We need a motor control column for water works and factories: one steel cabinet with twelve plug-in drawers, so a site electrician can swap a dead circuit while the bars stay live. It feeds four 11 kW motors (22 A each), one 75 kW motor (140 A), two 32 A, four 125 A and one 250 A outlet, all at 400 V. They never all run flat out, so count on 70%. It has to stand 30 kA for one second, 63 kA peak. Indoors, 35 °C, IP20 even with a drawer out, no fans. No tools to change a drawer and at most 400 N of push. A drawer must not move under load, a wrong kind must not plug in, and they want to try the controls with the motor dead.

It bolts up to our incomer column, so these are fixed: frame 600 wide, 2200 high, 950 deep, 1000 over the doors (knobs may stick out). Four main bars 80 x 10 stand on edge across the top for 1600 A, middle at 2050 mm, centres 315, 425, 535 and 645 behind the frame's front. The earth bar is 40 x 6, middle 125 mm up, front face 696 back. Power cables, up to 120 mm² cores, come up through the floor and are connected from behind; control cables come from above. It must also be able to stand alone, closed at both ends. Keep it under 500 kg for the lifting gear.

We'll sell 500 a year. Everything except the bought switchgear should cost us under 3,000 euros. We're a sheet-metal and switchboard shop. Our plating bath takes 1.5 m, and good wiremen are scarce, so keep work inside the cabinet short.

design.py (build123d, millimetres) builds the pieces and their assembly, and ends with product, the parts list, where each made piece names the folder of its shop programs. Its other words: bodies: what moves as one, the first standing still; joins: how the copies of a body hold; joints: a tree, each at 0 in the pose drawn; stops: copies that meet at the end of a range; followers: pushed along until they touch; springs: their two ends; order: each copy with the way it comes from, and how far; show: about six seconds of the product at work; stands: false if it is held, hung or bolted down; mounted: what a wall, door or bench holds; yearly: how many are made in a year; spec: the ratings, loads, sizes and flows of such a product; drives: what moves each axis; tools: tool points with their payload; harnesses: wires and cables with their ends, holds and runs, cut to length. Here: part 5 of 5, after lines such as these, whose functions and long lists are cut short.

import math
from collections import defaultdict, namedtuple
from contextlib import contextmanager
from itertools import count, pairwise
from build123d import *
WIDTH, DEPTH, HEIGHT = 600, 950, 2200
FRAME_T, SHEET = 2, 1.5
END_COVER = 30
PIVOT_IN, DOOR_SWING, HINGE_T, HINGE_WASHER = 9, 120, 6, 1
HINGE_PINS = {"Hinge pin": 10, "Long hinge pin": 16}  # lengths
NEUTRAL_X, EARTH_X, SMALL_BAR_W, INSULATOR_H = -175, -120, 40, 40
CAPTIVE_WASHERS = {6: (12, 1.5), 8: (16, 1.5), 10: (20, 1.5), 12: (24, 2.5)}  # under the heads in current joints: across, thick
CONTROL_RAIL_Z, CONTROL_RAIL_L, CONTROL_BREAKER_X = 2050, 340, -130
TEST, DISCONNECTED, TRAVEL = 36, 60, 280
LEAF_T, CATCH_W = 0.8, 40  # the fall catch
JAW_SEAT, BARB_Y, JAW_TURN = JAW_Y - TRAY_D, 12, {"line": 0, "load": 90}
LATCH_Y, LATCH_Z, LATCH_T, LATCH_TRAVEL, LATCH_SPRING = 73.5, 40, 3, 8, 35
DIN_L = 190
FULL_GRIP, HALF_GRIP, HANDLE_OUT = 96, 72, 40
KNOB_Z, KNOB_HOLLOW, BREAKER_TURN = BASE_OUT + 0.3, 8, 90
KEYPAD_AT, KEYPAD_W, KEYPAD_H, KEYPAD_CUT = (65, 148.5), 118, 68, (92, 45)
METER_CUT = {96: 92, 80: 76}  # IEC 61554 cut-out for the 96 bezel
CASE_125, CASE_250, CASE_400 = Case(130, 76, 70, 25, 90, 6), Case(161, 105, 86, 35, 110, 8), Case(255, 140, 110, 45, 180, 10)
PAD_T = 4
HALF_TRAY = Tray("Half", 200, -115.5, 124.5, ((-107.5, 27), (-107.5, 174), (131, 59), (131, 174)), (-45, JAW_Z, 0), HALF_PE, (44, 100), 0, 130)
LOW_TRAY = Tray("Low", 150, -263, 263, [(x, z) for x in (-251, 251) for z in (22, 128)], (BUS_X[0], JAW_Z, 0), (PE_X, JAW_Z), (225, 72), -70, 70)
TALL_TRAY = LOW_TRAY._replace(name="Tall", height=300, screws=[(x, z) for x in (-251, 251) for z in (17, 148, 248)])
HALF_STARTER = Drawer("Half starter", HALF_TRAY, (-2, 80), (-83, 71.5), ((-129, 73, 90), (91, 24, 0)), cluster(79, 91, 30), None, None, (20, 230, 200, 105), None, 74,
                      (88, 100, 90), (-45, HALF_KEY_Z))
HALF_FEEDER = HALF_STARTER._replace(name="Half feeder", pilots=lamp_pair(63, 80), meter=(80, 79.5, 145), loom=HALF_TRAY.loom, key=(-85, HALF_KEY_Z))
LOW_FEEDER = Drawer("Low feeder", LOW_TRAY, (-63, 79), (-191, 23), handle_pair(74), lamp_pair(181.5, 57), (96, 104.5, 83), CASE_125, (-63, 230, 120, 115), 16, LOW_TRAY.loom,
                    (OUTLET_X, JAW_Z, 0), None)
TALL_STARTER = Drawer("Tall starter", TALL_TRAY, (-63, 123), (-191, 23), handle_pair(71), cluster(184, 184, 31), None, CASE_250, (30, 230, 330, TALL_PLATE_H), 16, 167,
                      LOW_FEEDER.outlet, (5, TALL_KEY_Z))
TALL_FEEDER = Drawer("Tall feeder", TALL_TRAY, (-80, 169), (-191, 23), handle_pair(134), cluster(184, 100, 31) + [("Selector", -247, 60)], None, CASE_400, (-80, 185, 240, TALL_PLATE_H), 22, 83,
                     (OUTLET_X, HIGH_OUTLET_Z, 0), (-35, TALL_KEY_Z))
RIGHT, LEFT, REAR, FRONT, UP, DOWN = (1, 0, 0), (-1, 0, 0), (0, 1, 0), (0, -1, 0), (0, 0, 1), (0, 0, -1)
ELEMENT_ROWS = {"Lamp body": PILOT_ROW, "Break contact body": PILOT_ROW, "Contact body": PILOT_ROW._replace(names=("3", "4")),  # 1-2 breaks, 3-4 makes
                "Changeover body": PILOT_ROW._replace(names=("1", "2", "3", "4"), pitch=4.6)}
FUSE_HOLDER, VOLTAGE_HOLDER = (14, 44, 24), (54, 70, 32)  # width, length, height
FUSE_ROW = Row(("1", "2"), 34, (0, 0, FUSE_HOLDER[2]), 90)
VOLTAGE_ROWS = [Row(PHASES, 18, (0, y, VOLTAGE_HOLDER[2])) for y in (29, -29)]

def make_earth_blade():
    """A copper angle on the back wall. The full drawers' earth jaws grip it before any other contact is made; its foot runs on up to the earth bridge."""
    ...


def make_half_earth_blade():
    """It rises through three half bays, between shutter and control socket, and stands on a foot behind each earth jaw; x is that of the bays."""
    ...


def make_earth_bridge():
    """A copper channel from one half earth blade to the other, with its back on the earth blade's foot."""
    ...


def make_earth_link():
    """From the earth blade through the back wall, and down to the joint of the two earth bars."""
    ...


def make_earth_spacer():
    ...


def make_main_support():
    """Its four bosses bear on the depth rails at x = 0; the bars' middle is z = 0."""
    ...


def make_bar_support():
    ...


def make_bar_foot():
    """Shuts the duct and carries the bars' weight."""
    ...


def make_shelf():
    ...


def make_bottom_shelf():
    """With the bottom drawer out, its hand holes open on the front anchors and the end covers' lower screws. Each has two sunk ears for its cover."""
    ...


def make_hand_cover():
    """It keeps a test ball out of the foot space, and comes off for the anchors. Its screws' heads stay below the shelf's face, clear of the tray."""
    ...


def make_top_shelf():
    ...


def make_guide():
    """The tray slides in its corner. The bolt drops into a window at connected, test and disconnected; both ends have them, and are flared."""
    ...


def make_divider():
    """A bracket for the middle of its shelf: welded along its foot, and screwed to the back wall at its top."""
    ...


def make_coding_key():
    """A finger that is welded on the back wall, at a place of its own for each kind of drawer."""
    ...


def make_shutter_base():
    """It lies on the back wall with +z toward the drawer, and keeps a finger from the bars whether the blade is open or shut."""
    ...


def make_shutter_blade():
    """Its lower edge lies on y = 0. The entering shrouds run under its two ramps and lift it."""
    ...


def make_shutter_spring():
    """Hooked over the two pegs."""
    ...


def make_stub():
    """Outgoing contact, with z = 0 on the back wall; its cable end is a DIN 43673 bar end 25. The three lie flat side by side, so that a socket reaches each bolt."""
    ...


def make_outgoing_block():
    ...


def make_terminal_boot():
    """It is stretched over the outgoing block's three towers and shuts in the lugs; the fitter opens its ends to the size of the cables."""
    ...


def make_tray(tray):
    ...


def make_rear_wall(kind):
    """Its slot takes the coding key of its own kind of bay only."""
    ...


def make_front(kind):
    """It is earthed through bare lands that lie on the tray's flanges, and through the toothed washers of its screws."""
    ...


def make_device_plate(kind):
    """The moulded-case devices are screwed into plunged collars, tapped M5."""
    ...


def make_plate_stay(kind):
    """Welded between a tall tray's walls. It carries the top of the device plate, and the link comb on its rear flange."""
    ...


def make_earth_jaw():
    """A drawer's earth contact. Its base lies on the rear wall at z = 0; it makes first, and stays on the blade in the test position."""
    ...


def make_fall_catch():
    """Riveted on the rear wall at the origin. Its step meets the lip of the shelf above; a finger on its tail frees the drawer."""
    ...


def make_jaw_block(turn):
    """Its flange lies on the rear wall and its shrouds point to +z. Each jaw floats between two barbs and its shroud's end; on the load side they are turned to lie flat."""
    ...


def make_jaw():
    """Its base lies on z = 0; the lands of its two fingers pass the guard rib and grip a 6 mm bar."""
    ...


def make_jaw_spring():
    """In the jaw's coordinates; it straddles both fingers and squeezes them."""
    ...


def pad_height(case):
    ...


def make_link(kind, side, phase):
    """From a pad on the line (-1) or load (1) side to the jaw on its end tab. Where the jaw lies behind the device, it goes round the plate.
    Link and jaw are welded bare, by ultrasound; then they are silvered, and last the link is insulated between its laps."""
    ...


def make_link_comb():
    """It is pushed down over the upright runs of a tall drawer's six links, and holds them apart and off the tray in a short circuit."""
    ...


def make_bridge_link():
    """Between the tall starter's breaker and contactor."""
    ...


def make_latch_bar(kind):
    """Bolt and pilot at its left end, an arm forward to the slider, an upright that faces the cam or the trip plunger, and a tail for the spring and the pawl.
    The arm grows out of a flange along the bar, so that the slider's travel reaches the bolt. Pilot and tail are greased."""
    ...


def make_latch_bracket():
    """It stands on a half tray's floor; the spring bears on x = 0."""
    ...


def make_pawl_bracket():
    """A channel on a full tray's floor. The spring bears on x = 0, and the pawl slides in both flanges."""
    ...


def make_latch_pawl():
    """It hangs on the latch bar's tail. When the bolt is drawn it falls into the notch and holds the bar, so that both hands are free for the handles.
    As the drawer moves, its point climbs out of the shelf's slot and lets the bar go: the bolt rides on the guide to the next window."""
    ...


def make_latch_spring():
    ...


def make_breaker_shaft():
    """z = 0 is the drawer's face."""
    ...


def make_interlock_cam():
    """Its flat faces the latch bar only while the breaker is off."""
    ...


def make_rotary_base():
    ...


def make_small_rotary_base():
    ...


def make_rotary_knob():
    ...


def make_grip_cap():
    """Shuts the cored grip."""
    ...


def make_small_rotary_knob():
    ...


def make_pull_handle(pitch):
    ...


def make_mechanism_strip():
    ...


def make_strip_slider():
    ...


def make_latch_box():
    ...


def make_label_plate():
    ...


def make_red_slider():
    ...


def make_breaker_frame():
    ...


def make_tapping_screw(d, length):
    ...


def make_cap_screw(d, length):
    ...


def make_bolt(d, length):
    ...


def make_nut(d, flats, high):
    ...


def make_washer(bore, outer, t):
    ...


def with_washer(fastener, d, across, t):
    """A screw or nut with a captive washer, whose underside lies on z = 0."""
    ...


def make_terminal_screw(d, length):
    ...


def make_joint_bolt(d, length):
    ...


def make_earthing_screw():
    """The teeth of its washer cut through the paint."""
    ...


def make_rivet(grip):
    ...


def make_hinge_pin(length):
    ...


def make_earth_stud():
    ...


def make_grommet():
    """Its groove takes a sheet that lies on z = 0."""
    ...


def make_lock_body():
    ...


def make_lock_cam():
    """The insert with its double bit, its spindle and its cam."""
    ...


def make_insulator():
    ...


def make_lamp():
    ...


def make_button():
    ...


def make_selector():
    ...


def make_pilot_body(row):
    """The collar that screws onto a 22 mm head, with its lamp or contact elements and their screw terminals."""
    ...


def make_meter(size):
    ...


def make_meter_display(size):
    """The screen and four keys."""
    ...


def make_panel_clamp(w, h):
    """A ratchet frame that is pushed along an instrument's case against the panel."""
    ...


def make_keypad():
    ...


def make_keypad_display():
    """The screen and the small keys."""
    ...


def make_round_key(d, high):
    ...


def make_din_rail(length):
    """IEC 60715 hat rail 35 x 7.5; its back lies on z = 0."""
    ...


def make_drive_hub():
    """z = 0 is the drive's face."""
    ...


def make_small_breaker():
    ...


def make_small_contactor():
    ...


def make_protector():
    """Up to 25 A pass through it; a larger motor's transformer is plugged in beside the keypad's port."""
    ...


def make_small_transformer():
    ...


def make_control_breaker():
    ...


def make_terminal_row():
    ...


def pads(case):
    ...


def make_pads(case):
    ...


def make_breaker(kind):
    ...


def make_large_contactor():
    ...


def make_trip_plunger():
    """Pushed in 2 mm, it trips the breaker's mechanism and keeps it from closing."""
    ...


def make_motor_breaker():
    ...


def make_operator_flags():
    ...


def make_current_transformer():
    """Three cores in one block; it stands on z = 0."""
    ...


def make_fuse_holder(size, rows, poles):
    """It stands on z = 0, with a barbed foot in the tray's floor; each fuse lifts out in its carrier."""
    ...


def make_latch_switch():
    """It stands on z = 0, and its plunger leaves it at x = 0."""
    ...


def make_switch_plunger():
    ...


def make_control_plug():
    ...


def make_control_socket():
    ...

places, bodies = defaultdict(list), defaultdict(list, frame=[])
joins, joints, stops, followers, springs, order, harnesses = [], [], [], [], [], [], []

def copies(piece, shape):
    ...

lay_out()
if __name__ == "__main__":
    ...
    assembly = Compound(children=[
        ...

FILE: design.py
        *copies("Earth blade", make_earth_blade()),  # Earth blade
        *copies("Half earth blade", make_half_earth_blade()),  # Half earth blade
        *copies("Earth bridge", make_earth_bridge()),  # Earth bridge
        *copies("Earth link", make_earth_link()),  # Earth link
        *copies("Earth spacer", make_earth_spacer()),  # Earth spacer
        *copies("Main support", make_main_support()),  # Main support
        *copies("Bar support", make_bar_support()),  # Bar support
        *copies("Bar foot", make_bar_foot()),  # Bar foot
        *copies("Shelf", make_shelf()),  # Shelf
        *copies("Bottom shelf", make_bottom_shelf()),  # Bottom shelf
        *copies("Hand cover", make_hand_cover()),  # Hand cover
        *copies("Top shelf", make_top_shelf()),  # Top shelf
        *copies("Guide", make_guide()),  # Guide
        *copies("Divider", make_divider()),  # Divider
        *copies("Coding key", make_coding_key()),  # Coding key
        *copies("Shutter base", make_shutter_base()),  # Shutter base
        *copies("Shutter blade", make_shutter_blade()),  # Shutter blade
        *copies("Shutter spring", make_shutter_spring()),  # Shutter spring
        *copies("Stub", make_stub()),  # Stub
        *copies("Outgoing block", make_outgoing_block()),  # Outgoing block
        *copies("Terminal boot", make_terminal_boot()),  # Terminal boot
        *copies("Half tray", make_tray(HALF_TRAY)),  # Half tray
        *copies("Half starter rear wall", make_rear_wall(HALF_STARTER)),  # Half starter rear wall
        *copies("Half feeder rear wall", make_rear_wall(HALF_FEEDER)),  # Half feeder rear wall
        *copies("Low tray", make_tray(LOW_TRAY)),  # Low tray
        *copies("Low rear wall", make_rear_wall(LOW_FEEDER)),  # Low rear wall
        *copies("Tall tray", make_tray(TALL_TRAY)),  # Tall tray
        *copies("Tall starter rear wall", make_rear_wall(TALL_STARTER)),  # Tall starter rear wall
        *copies("Tall feeder rear wall", make_rear_wall(TALL_FEEDER)),  # Tall feeder rear wall
        *copies("Half starter front", make_front(HALF_STARTER)),  # Half starter front
        *copies("Half feeder front", make_front(HALF_FEEDER)),  # Half feeder front
        *copies("Low feeder front", make_front(LOW_FEEDER)),  # Low feeder front
        *copies("Tall starter front", make_front(TALL_STARTER)),  # Tall starter front
        *copies("Tall feeder front", make_front(TALL_FEEDER)),  # Tall feeder front
        *copies("Half device plate", make_device_plate(HALF_STARTER)),  # Half device plate
        *copies("Low feeder plate", make_device_plate(LOW_FEEDER)),  # Low feeder plate
        *copies("Tall starter plate", make_device_plate(TALL_STARTER)),  # Tall starter plate
        *copies("Tall feeder plate", make_device_plate(TALL_FEEDER)),  # Tall feeder plate
        *copies("Tall starter stay", make_plate_stay(TALL_STARTER)),  # Tall starter stay
        *copies("Tall feeder stay", make_plate_stay(TALL_FEEDER)),  # Tall feeder stay
        *copies("Earth jaw", make_earth_jaw()),  # Earth jaw
        *copies("Fall catch", make_fall_catch()),  # Fall catch
        *copies("Jaw block", make_jaw_block(JAW_TURN["line"])),  # Jaw block
        *copies("Load jaw block", make_jaw_block(JAW_TURN["load"])),  # Load jaw block
        *copies("Jaw", make_jaw()),  # Jaw
        *copies("Link jaw", make_jaw()),  # Link jaw
        *copies("Jaw spring", make_jaw_spring()),  # Jaw spring
        *copies("Bridge link", make_bridge_link()),  # Bridge link
        *copies("Link comb", make_link_comb()),  # Link comb
        *copies("Low feeder line link L1", make_link(LOW_FEEDER, -1, 0)),  # Low feeder line link L1
        *copies("Low feeder line link L2", make_link(LOW_FEEDER, -1, 1)),  # Low feeder line link L2
        *copies("Low feeder line link L3", make_link(LOW_FEEDER, -1, 2)),  # Low feeder line link L3
        *copies("Low feeder load link L1", make_link(LOW_FEEDER, 1, 0)),  # Low feeder load link L1
        *copies("Low feeder load link L2", make_link(LOW_FEEDER, 1, 1)),  # Low feeder load link L2
        *copies("Low feeder load link L3", make_link(LOW_FEEDER, 1, 2)),  # Low feeder load link L3
        *copies("Tall starter line link L1", make_link(TALL_STARTER, -1, 0)),  # Tall starter line link L1
        *copies("Tall starter line link L2", make_link(TALL_STARTER, -1, 1)),  # Tall starter line link L2
        *copies("Tall starter line link L3", make_link(TALL_STARTER, -1, 2)),  # Tall starter line link L3
        *copies("Tall starter load link L1", make_link(TALL_STARTER, 1, 0)),  # Tall starter load link L1
        *copies("Tall starter load link L2", make_link(TALL_STARTER, 1, 1)),  # Tall starter load link L2
        *copies("Tall starter load link L3", make_link(TALL_STARTER, 1, 2)),  # Tall starter load link L3
        *copies("Tall feeder line link L1", make_link(TALL_FEEDER, -1, 0)),  # Tall feeder line link L1
        *copies("Tall feeder line link L2", make_link(TALL_FEEDER, -1, 1)),  # Tall feeder line link L2
        *copies("Tall feeder line link L3", make_link(TALL_FEEDER, -1, 2)),  # Tall feeder line link L3
        *copies("Tall feeder load link L1", make_link(TALL_FEEDER, 1, 0)),  # Tall feeder load link L1
        *copies("Tall feeder load link L2", make_link(TALL_FEEDER, 1, 1)),  # Tall feeder load link L2
        *copies("Tall feeder load link L3", make_link(TALL_FEEDER, 1, 2)),  # Tall feeder load link L3
        *copies("Half latch bar", make_latch_bar(HALF_STARTER)),  # Half latch bar
        *copies("Low latch bar", make_latch_bar(LOW_FEEDER)),  # Low latch bar
        *copies("Tall latch bar", make_latch_bar(TALL_STARTER)),  # Tall latch bar
        *copies("Latch bracket", make_latch_bracket()),  # Latch bracket
        *copies("Pawl bracket", make_pawl_bracket()),  # Pawl bracket
        *copies("Latch pawl", make_latch_pawl()),  # Latch pawl
        *copies("Latch spring", make_latch_spring()),  # Latch spring
        *copies("Breaker shaft", make_breaker_shaft()),  # Breaker shaft
        *copies("Interlock cam", make_interlock_cam()),  # Interlock cam
        *copies("Rotary base", make_rotary_base()),  # Rotary base
        *copies("Small rotary base", make_small_rotary_base()),  # Small rotary base
        *copies("Rotary knob", make_rotary_knob()),  # Rotary knob
        *copies("Grip cap", make_grip_cap()),  # Grip cap
        *copies("Small rotary knob", make_small_rotary_knob()),  # Small rotary knob
        *copies("Long handle", make_pull_handle(FULL_GRIP)),  # Long handle
        *copies("Short handle", make_pull_handle(HALF_GRIP)),  # Short handle
        *copies("Mechanism strip", make_mechanism_strip()),  # Mechanism strip
        *copies("Strip slider", make_strip_slider()),  # Strip slider
        *copies("Latch box", make_latch_box()),  # Latch box
        *copies("Label plate", make_label_plate()),  # Label plate
        *copies("Red slider", make_red_slider()),  # Red slider
        *copies("Breaker frame", make_breaker_frame()),  # Breaker frame
        *copies("Frame screw", make_tapping_screw(4.8, 13)),  # Frame screw
        *copies("Screw 4.2x9.5", make_tapping_screw(4.2, 9.5)),  # Screw 4.2x9.5
        *copies("Screw 4.2x13", make_tapping_screw(4.2, 13)),  # Screw 4.2x13
        *copies("Screw 4.2x19", make_tapping_screw(4.2, 19)),  # Screw 4.2x19
        *copies("Screw 4.2x32", make_tapping_screw(4.2, 32)),  # Screw 4.2x32
        *copies("Black screw", make_tapping_screw(4.2, 9.5)),  # Black screw
        *copies("Earthing screw", make_earthing_screw()),  # Earthing screw
        *copies("Cap screw M5x75", make_cap_screw(5, 75)),  # Cap screw M5x75
        *copies("Cap screw M5x90", make_cap_screw(5, 90)),  # Cap screw M5x90
        *copies("Cap screw M5x120", make_cap_screw(5, 120)),  # Cap screw M5x120
        *copies("Terminal screw M6x12", make_terminal_screw(6, 12)),  # Terminal screw M6x12
        *copies("Terminal screw M8x16", make_terminal_screw(8, 16)),  # Terminal screw M8x16
        *copies("Terminal screw M10x16", make_terminal_screw(10, 16)),  # Terminal screw M10x16
        *copies("Bolt M8x12", make_bolt(8, 12)),  # Bolt M8x12
        *copies("Bolt M8x16", make_bolt(8, 16)),  # Bolt M8x16
        *copies("Bolt M12x30", make_bolt(12, 30)),  # Bolt M12x30
        *copies("Joint bolt M8x20", make_joint_bolt(8, 20)),  # Joint bolt M8x20
        *copies("Joint bolt M8x30", make_joint_bolt(8, 30)),  # Joint bolt M8x30
        *copies("Joint bolt M8x90", make_joint_bolt(8, 90)),  # Joint bolt M8x90
        *copies("Joint bolt M12x30", make_joint_bolt(12, 30)),  # Joint bolt M12x30
        *copies("Joint bolt M12x35", make_joint_bolt(12, 35)),  # Joint bolt M12x35
        *copies("Nut M6", make_nut(6, 10, 5.2)),  # Nut M6
        *copies("Joint nut M8", with_washer(make_nut(8, 13, 6.8), 8.4, 18, 2)),  # Joint nut M8
        *copies("Joint nut M12", with_washer(make_nut(12, 18, 10.8), 13, 29, 3)),  # Joint nut M12
        *copies("Hinge washer", make_washer(5.3, 10, HINGE_WASHER)),  # Hinge washer
        *copies("Push-on washer", make_washer(16, 28, 0.4)),  # Push-on washer
        *copies("Rivet", make_rivet(SHEET + FRAME_T)),  # Rivet
        *copies("Catch rivet", make_rivet(SHEET + LEAF_T)),  # Catch rivet
        *copies("Hinge pin", make_hinge_pin(HINGE_PINS["Hinge pin"])),  # Hinge pin
        *copies("Long hinge pin", make_hinge_pin(HINGE_PINS["Long hinge pin"])),  # Long hinge pin
        *copies("Earth stud", make_earth_stud()),  # Earth stud
        *copies("Grommet", make_grommet()),  # Grommet
        *copies("Lock body", make_lock_body()),  # Lock body
        *copies("Lock nut", make_nut(22, 27, 5)),  # Lock nut
        *copies("Lock cam", make_lock_cam()),  # Lock cam
        *copies("Insulator", make_insulator()),  # Insulator
        *copies("Amber lamp", make_lamp()),  # Amber lamp
        *copies("Green lamp", make_lamp()),  # Green lamp
        *copies("Red lamp", make_lamp()),  # Red lamp
        *copies("Start button", make_button()),  # Start button
        *copies("Stop button", make_button()),  # Stop button
        *copies("Selector", make_selector()),  # Selector
        *copies("Lamp body", make_pilot_body(ELEMENT_ROWS["Lamp body"])),  # Lamp body
        *copies("Contact body", make_pilot_body(ELEMENT_ROWS["Contact body"])),  # Contact body
        *copies("Break contact body", make_pilot_body(ELEMENT_ROWS["Break contact body"])),  # Break contact body
        *copies("Changeover body", make_pilot_body(ELEMENT_ROWS["Changeover body"])),  # Changeover body
        *copies("Meter 96 case", make_meter(96)),  # Meter 96 case
        *copies("Meter 96 display", make_meter_display(96)),  # Meter 96 display
        *copies("Meter 96 clamp", make_panel_clamp(METER_CUT[96], METER_CUT[96])),  # Meter 96 clamp
        *copies("Meter 80 case", make_meter(80)),  # Meter 80 case
        *copies("Meter 80 display", make_meter_display(80)),  # Meter 80 display
        *copies("Meter 80 clamp", make_panel_clamp(METER_CUT[80], METER_CUT[80])),  # Meter 80 clamp
        *copies("Keypad", make_keypad()),  # Keypad
        *copies("Keypad display", make_keypad_display()),  # Keypad display
        *copies("Keypad stop key", make_round_key(14, 2.5)),  # Keypad stop key
        *copies("Keypad clamp", make_panel_clamp(*KEYPAD_CUT)),  # Keypad clamp
        *copies("Control rail", make_din_rail(CONTROL_RAIL_L)),  # Control rail
        *copies("Device rail", make_din_rail(DIN_L)),  # Device rail
        *copies("Control breaker", make_control_breaker()),  # Control breaker
        *copies("Terminal row", make_terminal_row()),  # Terminal row
        *copies("Control plug", make_control_plug()),  # Control plug
        *copies("Control socket", make_control_socket()),  # Control socket
        *copies("Small breaker", make_small_breaker()),  # Small breaker
        *copies("Small breaker hub", make_drive_hub()),  # Small breaker hub
        *copies("Small contactor", make_small_contactor()),  # Small contactor
        *copies("Small transformer", make_small_transformer()),  # Small transformer
        *copies("Motor protector", make_protector()),  # Motor protector
        *copies("Low feeder breaker", make_breaker(LOW_FEEDER)),  # Low feeder breaker
        *copies("Low feeder pads", make_pads(LOW_FEEDER.case)),  # Low feeder pads
        *copies("Low feeder hub", make_drive_hub()),  # Low feeder hub
        *copies("Tall starter breaker", make_breaker(TALL_STARTER)),  # Tall starter breaker
        *copies("Tall starter pads", make_pads(TALL_STARTER.case)),  # Tall starter pads
        *copies("Tall starter hub", make_drive_hub()),  # Tall starter hub
        *copies("Tall feeder breaker", make_motor_breaker()),  # Tall feeder breaker
        *copies("Tall feeder pads", make_pads(TALL_FEEDER.case)),  # Tall feeder pads
        *copies("Operator flags", make_operator_flags()),  # Operator flags
        *copies("Operator button", make_round_key(22, 5)),  # Operator button
        *copies("Trip plunger", make_trip_plunger()),  # Trip plunger
        *copies("Large contactor", make_large_contactor()),  # Large contactor
        *copies("Large contactor pads", make_pads(CASE_250)),  # Large contactor pads
        *copies("Current transformer", make_current_transformer()),  # Current transformer
        *copies("Control fuse", make_fuse_holder(FUSE_HOLDER, [FUSE_ROW], 1)),  # Control fuse
        *copies("Voltage fuses", make_fuse_holder(VOLTAGE_HOLDER, VOLTAGE_ROWS, 3)),  # Voltage fuses
        *copies("Latch switch", make_latch_switch()),  # Latch switch
        *copies("Switch plunger", make_switch_plunger()),  # Switch plunger
    ])


# ---- Parts list

def made(material, finish, *names, **more):
    return {name: {"folder": name.lower().replace(" ", "_"), "material": material, "finish": finish, **more} for name in names}


def bought(name, *parts, **more):
    """One unit as it is sold. Each of its parts: piece, material, finish, grams, and its threads if it has any."""
    return {piece: {"bought": name, "material": material, "finish": finish, "grams": grams, **({"threads": threads} if threads else {}), **more} for piece, material, finish, grams, *threads in parts}


def thread(d, start, end, at=(0, 0), male=False):
    return {"male": male, "d": d, "pitch": {4.2: -1.4, 6: 1, 8: 1.25, 10: 1.5, 12: 1.75, 22: 1.5}[d], "from": [*at, start], "to": [*at, end]}


def washer_screws(piece, name, *sizes):
    """Screws that come with their washers. Each size: diameter, length, grams."""
    return {key: entry for d, length, grams in sizes for key, entry in
            bought(name.format(f"M{d} x {length}"), (f"{piece} M{d}x{length}", "bolt steel 23MnB4", "zinc steel", grams, thread(d, 0, CAPTIVE_WASHERS[d][1] - length, male=True))).items()}


def tapped_pads(piece, case, grams):
    return (piece, "copper ETP", "silver", grams, *(thread(case.screw, pad_height(case), pad_height(case) - PAD_T, at) for at in pads(case)))


def meter_unit(size, grams):
    meter = bought(f"digital power meter {size} x {size} with display and keys, voltage terminals and low-level inputs on RJ45, supply 230 V 3 W",
                   (f"Meter {size} case", HOUSING, "#34363b plastic", grams), (f"Meter {size} display", "PC", "#f2f2f6 plastic", 5))
    return meter | bought(f"ratchet retaining clip for an instrument in a cut-out {METER_CUT[size]} square", (f"Meter {size} clamp", HOUSING, BLACK, 12))


def shown(joint, value):
    return {f"{joint} {n}": value for n in (2, 5, 7, 12)}


DOORS, LOCKS = ("top door", "rear door"), ("top lock", "upper rear lock", "lower rear lock")
PAINT, BLACK, ANTHRACITE, GREEN, GREY = "#e6e8e0 paint", "#262628 plastic", "#3a3b40 plastic", "#45ad45 plastic", "#b4b6b8 plastic"
HOUSING, CARRIER = "PC-ABS V0", "PA6-GF30 V0"
FULL_DRAWERS = [kind.name for kind in (LOW_FEEDER, TALL_STARTER, TALL_FEEDER)]

pieces = {
    **made("galvanised steel DX51D", PAINT, "Post"),
    **made("galvanised steel DX51D", "zinc steel", "Depth rail", "Width rail", "Cable rail", "Side wall", "Left side wall", "Floor pan", "Back wall", "Partition", "Bus screen", "Screen wing", "Long duct cover", "Short duct cover",
           "Shelf", "Bottom shelf", "Hand cover", "Top shelf", "Guide", "Divider", "Coding key", "Half tray", "Low tray", "Tall tray",
           "Half starter rear wall", "Half feeder rear wall", "Low rear wall", "Tall starter rear wall", "Tall feeder rear wall",
           "Half device plate", *(f"{kind} plate" for kind in FULL_DRAWERS), "Tall starter stay", "Tall feeder stay", "Latch bracket", "Pawl bracket"),
    **made("mild steel S235", "zinc steel", "Lifting block", "Earth spacer", "Upper hinge", "Lower hinge", "Half latch bar", "Low latch bar", "Tall latch bar", "Latch pawl", "Breaker shaft", "Interlock cam"),
    **made("steel DC01", PAINT, "Corner trim", "Side panel", "End barrier", "Roof", "Top door", "Rear door", "Half starter front", "Half feeder front", *(f"{kind} front" for kind in FULL_DRAWERS)),
    **made("steel DC01", "#1d1d1f paint", "Vent screen"),
    **made("aluminium 5052-H32", "aluminium", "Gland plate", "Control gland plate", "Label plate"),
    **made("copper ETP", "copper", "Main bar L1", "Main bar L2", "Main bar L3", "Main bar N", "Riser L1", "Riser L2", "Riser L3",
           "Neutral bar", "Vertical earth bar", "Main earth bar", "Earth link", "Earth bridge", "Bridge link"),
    **made("copper ETP", "#8a3324 plastic", *(f"{kind} {side} link L{phase}" for kind in FULL_DRAWERS for side in ("line", "load") for phase in (1, 2, 3))),  # epoxy
    **made("copper ETP", "silver", "Stub", "Long outer bar", "Long middle bar", "Short outer bar", "Short middle bar"),
    **made("copper ETP", "tin", "Earth blade", "Half earth blade"),
    **made("copper CuCr1Zr", "silver", "Jaw", "Link jaw"),
    **made("copper CuCr1Zr", "tin", "Earth jaw"),
    **made("GPO-3 laminate", "#a8322a plastic", "Neutral bush", "Link comb"),
    **made("stainless spring steel 301", "stainless steel", "Jaw spring", "Fall catch", flexible=True),
    **made("spring steel", "steel", "Shutter spring", "Latch spring"),
    **made("SMC", "#d9d6c8 plastic", "Main support", "Bar support", "Bar foot"),
    **made(CARRIER, GREY, "Shutter base", "Outgoing block", "Jaw block", "Load jaw block"),
    **made(CARRIER, "#c0281e plastic", "Shutter blade"),
    **made("silicone", "#6f7378 rubber", "Terminal boot"),
    **made("PA6-GF30", "#30302f plastic", "Long handle", "Short handle", "Rotary knob", "Small rotary knob"),
    **made(HOUSING, "#333335 plastic", "Foot grille", "Header"),
    **made(HOUSING, ANTHRACITE, "Rotary base", "Mechanism strip", "Strip slider"),
    **made(HOUSING, BLACK, "Small rotary base", "Latch box", "Breaker frame"),
    **made(HOUSING, "#8e1f2b plastic", "Red slider"),
    **made(HOUSING, "#35923c plastic", "Grip cap"),
    **made("acrylic", GREEN, "Name strip"),

    "Frame screw": {"bought": "TAPPING 4.8x13"},
    "Black screw": {"bought": "TAPPING 4.2x9.5", "finish": "blackened steel"},
    **{f"Screw {size}": {"bought": f"TAPPING {size}"} for size in ("4.2x9.5", "4.2x13", "4.2x19", "4.2x32")},
    **{f"Cap screw {size}": {"bought": f"ISO4762 {size}"} for size in ("M5x75", "M5x90", "M5x120")},
    **{f"Bolt {size}": {"bought": f"ISO4017 {size}"} for size in ("M8x12", "M8x16", "M12x30")},
    "Nut M6": {"bought": "ISO4032 M6"},
    "Hinge washer": {"bought": "ISO7089 M5"},
    **washer_screws("Terminal screw", "socket cap screw {}, 8.8, with captive conical spring washer", (6, 12, 6), (8, 16, 14), (10, 16, 24)),
    **washer_screws("Joint bolt", "hexagon bolt {}, 8.8, with captive plain washer, ISO 10644", (8, 20, 14), (8, 30, 17), (8, 90, 41), (12, 30, 45), (12, 35, 49)),
    **bought("hexagon nut M8, class 8, with captive conical spring washer", ("Joint nut M8", "bolt steel 23MnB4", "zinc steel", 8, thread(8, 8.8, 2))),
    **bought("hexagon nut M12, class 8, with captive conical spring washer", ("Joint nut M12", "bolt steel 23MnB4", "zinc steel", 27, thread(12, 13.8, 3))),
    **bought("pan-head tapping screw 4.2 x 9.5 with captive toothed earthing washer", ("Earthing screw", "cold-heading steel C10C", "zinc steel", 1.8, thread(4.2, 0, -9, male=True))),
    **bought("push-on retaining clip for a 16 shaft", ("Push-on washer", "spring steel", "blackened steel", 1.3), flexible=True),
    **bought("steel blind rivet 4 x 8, dome, grip 2.5 to 4.5", ("Rivet", "cold-heading steel C10C", "zinc steel", 1.3), set=True),
    **bought("steel blind rivet 4 x 6, dome, grip 1.5 to 3", ("Catch rivet", "cold-heading steel C10C", "zinc steel", 1.1), set=True),
    **bought("slotted spring pin ISO 8752 5 x 10, heavy duty", ("Hinge pin", "spring steel", "steel", 1)),
    **bought("slotted spring pin ISO 8752 5 x 16, heavy duty", ("Long hinge pin", "spring steel", "steel", 1.6)),
    **bought("weld stud M6 x 12, ISO 13918 PT, steel 4.8, copper plated", ("Earth stud", "mild steel S235", "copper plated steel", 2.3, thread(6, 2, 12, male=True))),
    **bought("cable grommet for a 40 hole in 1.5 sheet, bore 32", ("Grommet", "rubber EPDM", "black rubber", 6)),
    **bought("quarter-turn cam lock 22 mm, double bit, grip 48", ("Lock body", "zinc die-cast", "black paint", 55, thread(22, 0, -30, male=True)),
             ("Lock nut", "zinc steel", "zinc steel", 10, thread(22, 5, 0)), ("Lock cam", "zinc die-cast", "blackened steel", 60)),
    **bought("busbar insulator 40 high M8", ("Insulator", "BMC with brass inserts", "red plastic", 79, thread(8, INSULATOR_H, INSULATOR_H - 14), thread(8, 0, 14))),

    **bought("22 mm pilot light, LED 230 V 0.5 W, screw terminals", ("Amber lamp", "PC", "#e8873a plastic", 10, thread(22, 0, -16, male=True)), ("Green lamp", "PC", "#35895c plastic", 10, thread(22, 0, -16, male=True)),
             ("Red lamp", "PC", "#9c3c48 plastic", 10, thread(22, 0, -16, male=True)), ("Lamp body", "PA6 V0", BLACK, 18, thread(22, -SHEET, -17))),
    **bought("22 mm control switch, push button or selector head, with a make contact, a break contact or both, 230 V 3 A", ("Start button", "PA6 V0", "#8fcfae plastic", 14, thread(22, 0, -16, male=True)), ("Stop button", "PA6 V0", "#d99aa4 plastic", 14, thread(22, 0, -16, male=True)),
             ("Selector", "PA6 V0", BLACK, 18, thread(22, 0, -16, male=True)), *((piece, "PA6 V0", BLACK, 18, thread(22, -SHEET, -17)) for piece in ("Contact body", "Break contact body", "Changeover body"))),
    **meter_unit(96, 350), **meter_unit(80, 250),
    **bought("motor protector's keypad with display, fed through RJ45, 1 W", ("Keypad", HOUSING, "#555a64 plastic", 150), ("Keypad display", "PC", "#c4c8cc plastic", 3),
             ("Keypad stop key", "PC", "#e8505a plastic", 0.5)),
    **bought(f"ratchet retaining clip for an instrument in a cut-out {KEYPAD_CUT[0]} x {KEYPAD_CUT[1]}", ("Keypad clamp", HOUSING, BLACK, 9)),
    **bought(f"DIN rail 35 x 7.5, {CONTROL_RAIL_L} long", ("Control rail", "zinc steel", "zinc steel", 95)),
    **bought(f"DIN rail 35 x 7.5, {DIN_L} long", ("Device rail", "zinc steel", "zinc steel", 62)),
    **bought("circuit breaker 2-pole C6 400 V", ("Control breaker", CARRIER, "light grey plastic", 200)),
    **bought("row of 39 rail terminals 2.5 mm2 24 A with staggered bridges for L and N, and end stops", ("Terminal row", "PA6 V0", "grey plastic", 250)),
    **bought("drawer control socket 24-way 10 A", ("Control socket", CARRIER, "grey plastic", 90)),
    **bought("drawer control plug 24-way 10 A", ("Control plug", CARRIER, "grey plastic", 90)),
    **bought("circuit breaker 3-pole 400 V, set 20 to 32 A, 50 kA, with rotary drive and auxiliary contact", ("Small breaker", CARRIER, "light grey plastic", 400), ("Small breaker hub", CARRIER, BLACK, 12)),
    **bought("contactor 3-pole 400 V 25 A AC-3, coil 230 V 3 W, with auxiliary contact", ("Small contactor", CARRIER, ANTHRACITE, 400)),
    **bought("electronic motor protection relay, 25 A direct or low-level inputs on RJ45, supply 230 V 4 W", ("Motor protector", HOUSING, "grey plastic", 280)),
    **bought("three-phase current transformer 40 A for DIN rail, with dividers for 400 V, low-level outputs on RJ45", ("Small transformer", HOUSING, "grey plastic", 300)),
    **bought("three-phase current transformer 150 A, windows at 45, low-level outputs on RJ45", ("Current transformer", HOUSING, BLACK, 600)),
    **bought("touch-proof snap-in fuse holder with screw terminals and a ceramic fuse 5 x 20, F 2 A 250 V", ("Control fuse", "PA6 V0", "grey plastic", 18)),
    **bought("touch-proof snap-in fuse holder, 3-pole, with screw terminals and fuses 10 x 38, gG 2 A 500 V", ("Voltage fuses", "PA6 V0", "grey plastic", 140)),
    **bought("moulded-case circuit breaker 3-pole 400 V 125 A 36 kA, with rotary drive, auxiliary contact and voltage taps", ("Low feeder breaker", "BMC", ANTHRACITE, 1150),
             tapped_pads("Low feeder pads", CASE_125, 45), ("Low feeder hub", CARRIER, BLACK, 12)),
    **bought("moulded-case circuit breaker 3-pole 400 V 160 A 36 kA, magnetic trip, with rotary drive and auxiliary contact", ("Tall starter breaker", "BMC", ANTHRACITE, 2200),
             tapped_pads("Tall starter pads", CASE_250, 77), ("Tall starter hub", CARRIER, BLACK, 12)),
    **bought("moulded-case circuit breaker 3-pole 400 V 400 A 36 kA, set to 250 A, with 230 V motor operator, mechanical trip interlock, undervoltage release and auxiliary contacts", ("Tall feeder breaker", "BMC", ANTHRACITE, 8600),
             tapped_pads("Tall feeder pads", CASE_400, 160), ("Operator flags", HOUSING, "#e8e8e8 plastic", 1), ("Operator button", HOUSING, "#e03a34 plastic", 2), ("Trip plunger", CARRIER, "red plastic", 1.3)),
    **bought("contactor 3-pole 400 V 150 A AC-3, coil 230 V 6 W, with auxiliary contact", ("Large contactor", "BMC", "grey plastic", 3300), tapped_pads("Large contactor pads", CASE_250, 77)),
    **bought("limit switch with sprung plunger, one contact 230 V 3 A", ("Latch switch", CARRIER, BLACK, 25), ("Switch plunger", "acetal (POM)", "red plastic", 1)),
}

product = {
    "name": "Low-voltage withdrawable motor control column",
    "yearly": 500,
    "pieces": pieces,
    "bodies": bodies,
    "joins": joins,
    "joints": joints,
    "stops": stops,
    "followers": followers,
    "springs": springs,
    "order": order,
    # Power: 400 V 50 Hz, 1600 A, from the next column by fishplates on the main bars; risers and vertical bars, 800 A, feed each drawer's line jaws.
    #   Tall feeder, 250 A, and four low feeders, 125 A: jaws, links, breaker, links, jaws, stubs.
    #   Tall starter, 140 A: the same, with bridge links and a contactor after the breaker.
    #   Four half starters, 22 A on 6 mm2, and two half feeders, 32 A on 10 mm2: harnesses "Drawer n power".
    # Control: 230 V, 6 A, from the board's auxiliary supply on ways 1 and 2 of the terminal row, through the control breaker ("Control feed") and a cable to each bay's socket ("Column control").
    #   The site's supply and field cables come through the control gland plate in the roof, down to the upper side of the terminal row.
    #   Each drawer ("Drawer n control") has a fuse of 2 A behind its plug, which blows before the control breaker trips.
    #   Starters: start, selector and remote command go to the protector's inputs; the stop's break contact, the protector's run contact and the breaker's auxiliary contact lie in series with the coil.
    #   Feeders: the meter takes its currents through a screened lead from the transformer; a low feeder's voltages come through fuses ("Drawer n voltage").
    #   Bottom drawer: the selector gives the closing of the breaker to the start button or to the remote line; the stop button or a second remote line opens it.
    #     Its latch bar trips it by a plunger, and the isolating selector and the latch switch lie in series with its undervoltage release.
    #   Lamps hang on the auxiliary contacts and on the protector's trip output.
    # Earth: the main earth bar passes both side walls to the next columns' fishplates, and is bolted to the vertical earth bar and, by a link, to the earth blade.
    #   A bridge joins this to the half bays' two blades, and every drawer grips a blade with its earth jaw. Fronts and roof lie on bare lands, the fronts under toothed washers. Each door has a lead.
    "harnesses": harnesses,
    "drives": [],
    "show": [{"move": {**shown("breaker", BREAKER_TURN), **dict.fromkeys(LOCKS, 90)}, "seconds": 0.7},
             {"move": {**shown("breaker", 0), **dict.fromkeys(DOORS, 60)}, "seconds": 0.7},
             {"move": {**shown("latch", LATCH_TRAVEL), **dict.fromkeys(DOORS, 110)}, "seconds": 0.6},
             {"move": shown("drawer", TRAVEL), "seconds": 2},
             {"move": {**shown("drawer", 0), **dict.fromkeys(DOORS, 0)}, "seconds": 1.8},
             {"move": {**shown("latch", 0), **dict.fromkeys(LOCKS, 0)}, "seconds": 0.4}],
    "stands": False,
    "mounted": ["Width rail-1", "Width rail-3"],  # four floor anchors
    "spec": {"volts": 400, "amps": 800, "hz": 50, "ka": 30, "bil_kv": 8, "watts_lost": 600, "cooling": "AN", "ip": "IP20",
             "size": [WIDTH + 2 * END_COVER, None, HEIGHT],
             "grams": 420000,
             "swap": {"pull": FRONT, "grip": "Long handle-5", "release": "latch 3", "live": True, "tools": False},
             "loads": [{"on": "Long handle-1", "newtons": 250, "way": FRONT}, {"on": "Short handle-1", "newtons": 150, "way": FRONT}, {"joint": "breaker 2", "newton_metres": 3}],
             "mates": [["Control rail-1", "DIN rail"], ["Device rail-1", "DIN rail"], ["Control breaker-1", "DIN foot"], ["Small breaker-1", "DIN foot"], ["Stub-1", "bar end 25"],
                       ["Main bar L1-1", "bar end 80"], ["Main bar N-1", "bar end 80"], ["Main earth bar-1", "bar end 40"],
                       ["Tall starter front-1", "22 mm hole"], ["Half starter front-1", "22 mm hole"], ["Low feeder front-1", "cutout 96"], ["Meter 96 case-1", "meter 96"]]},
}
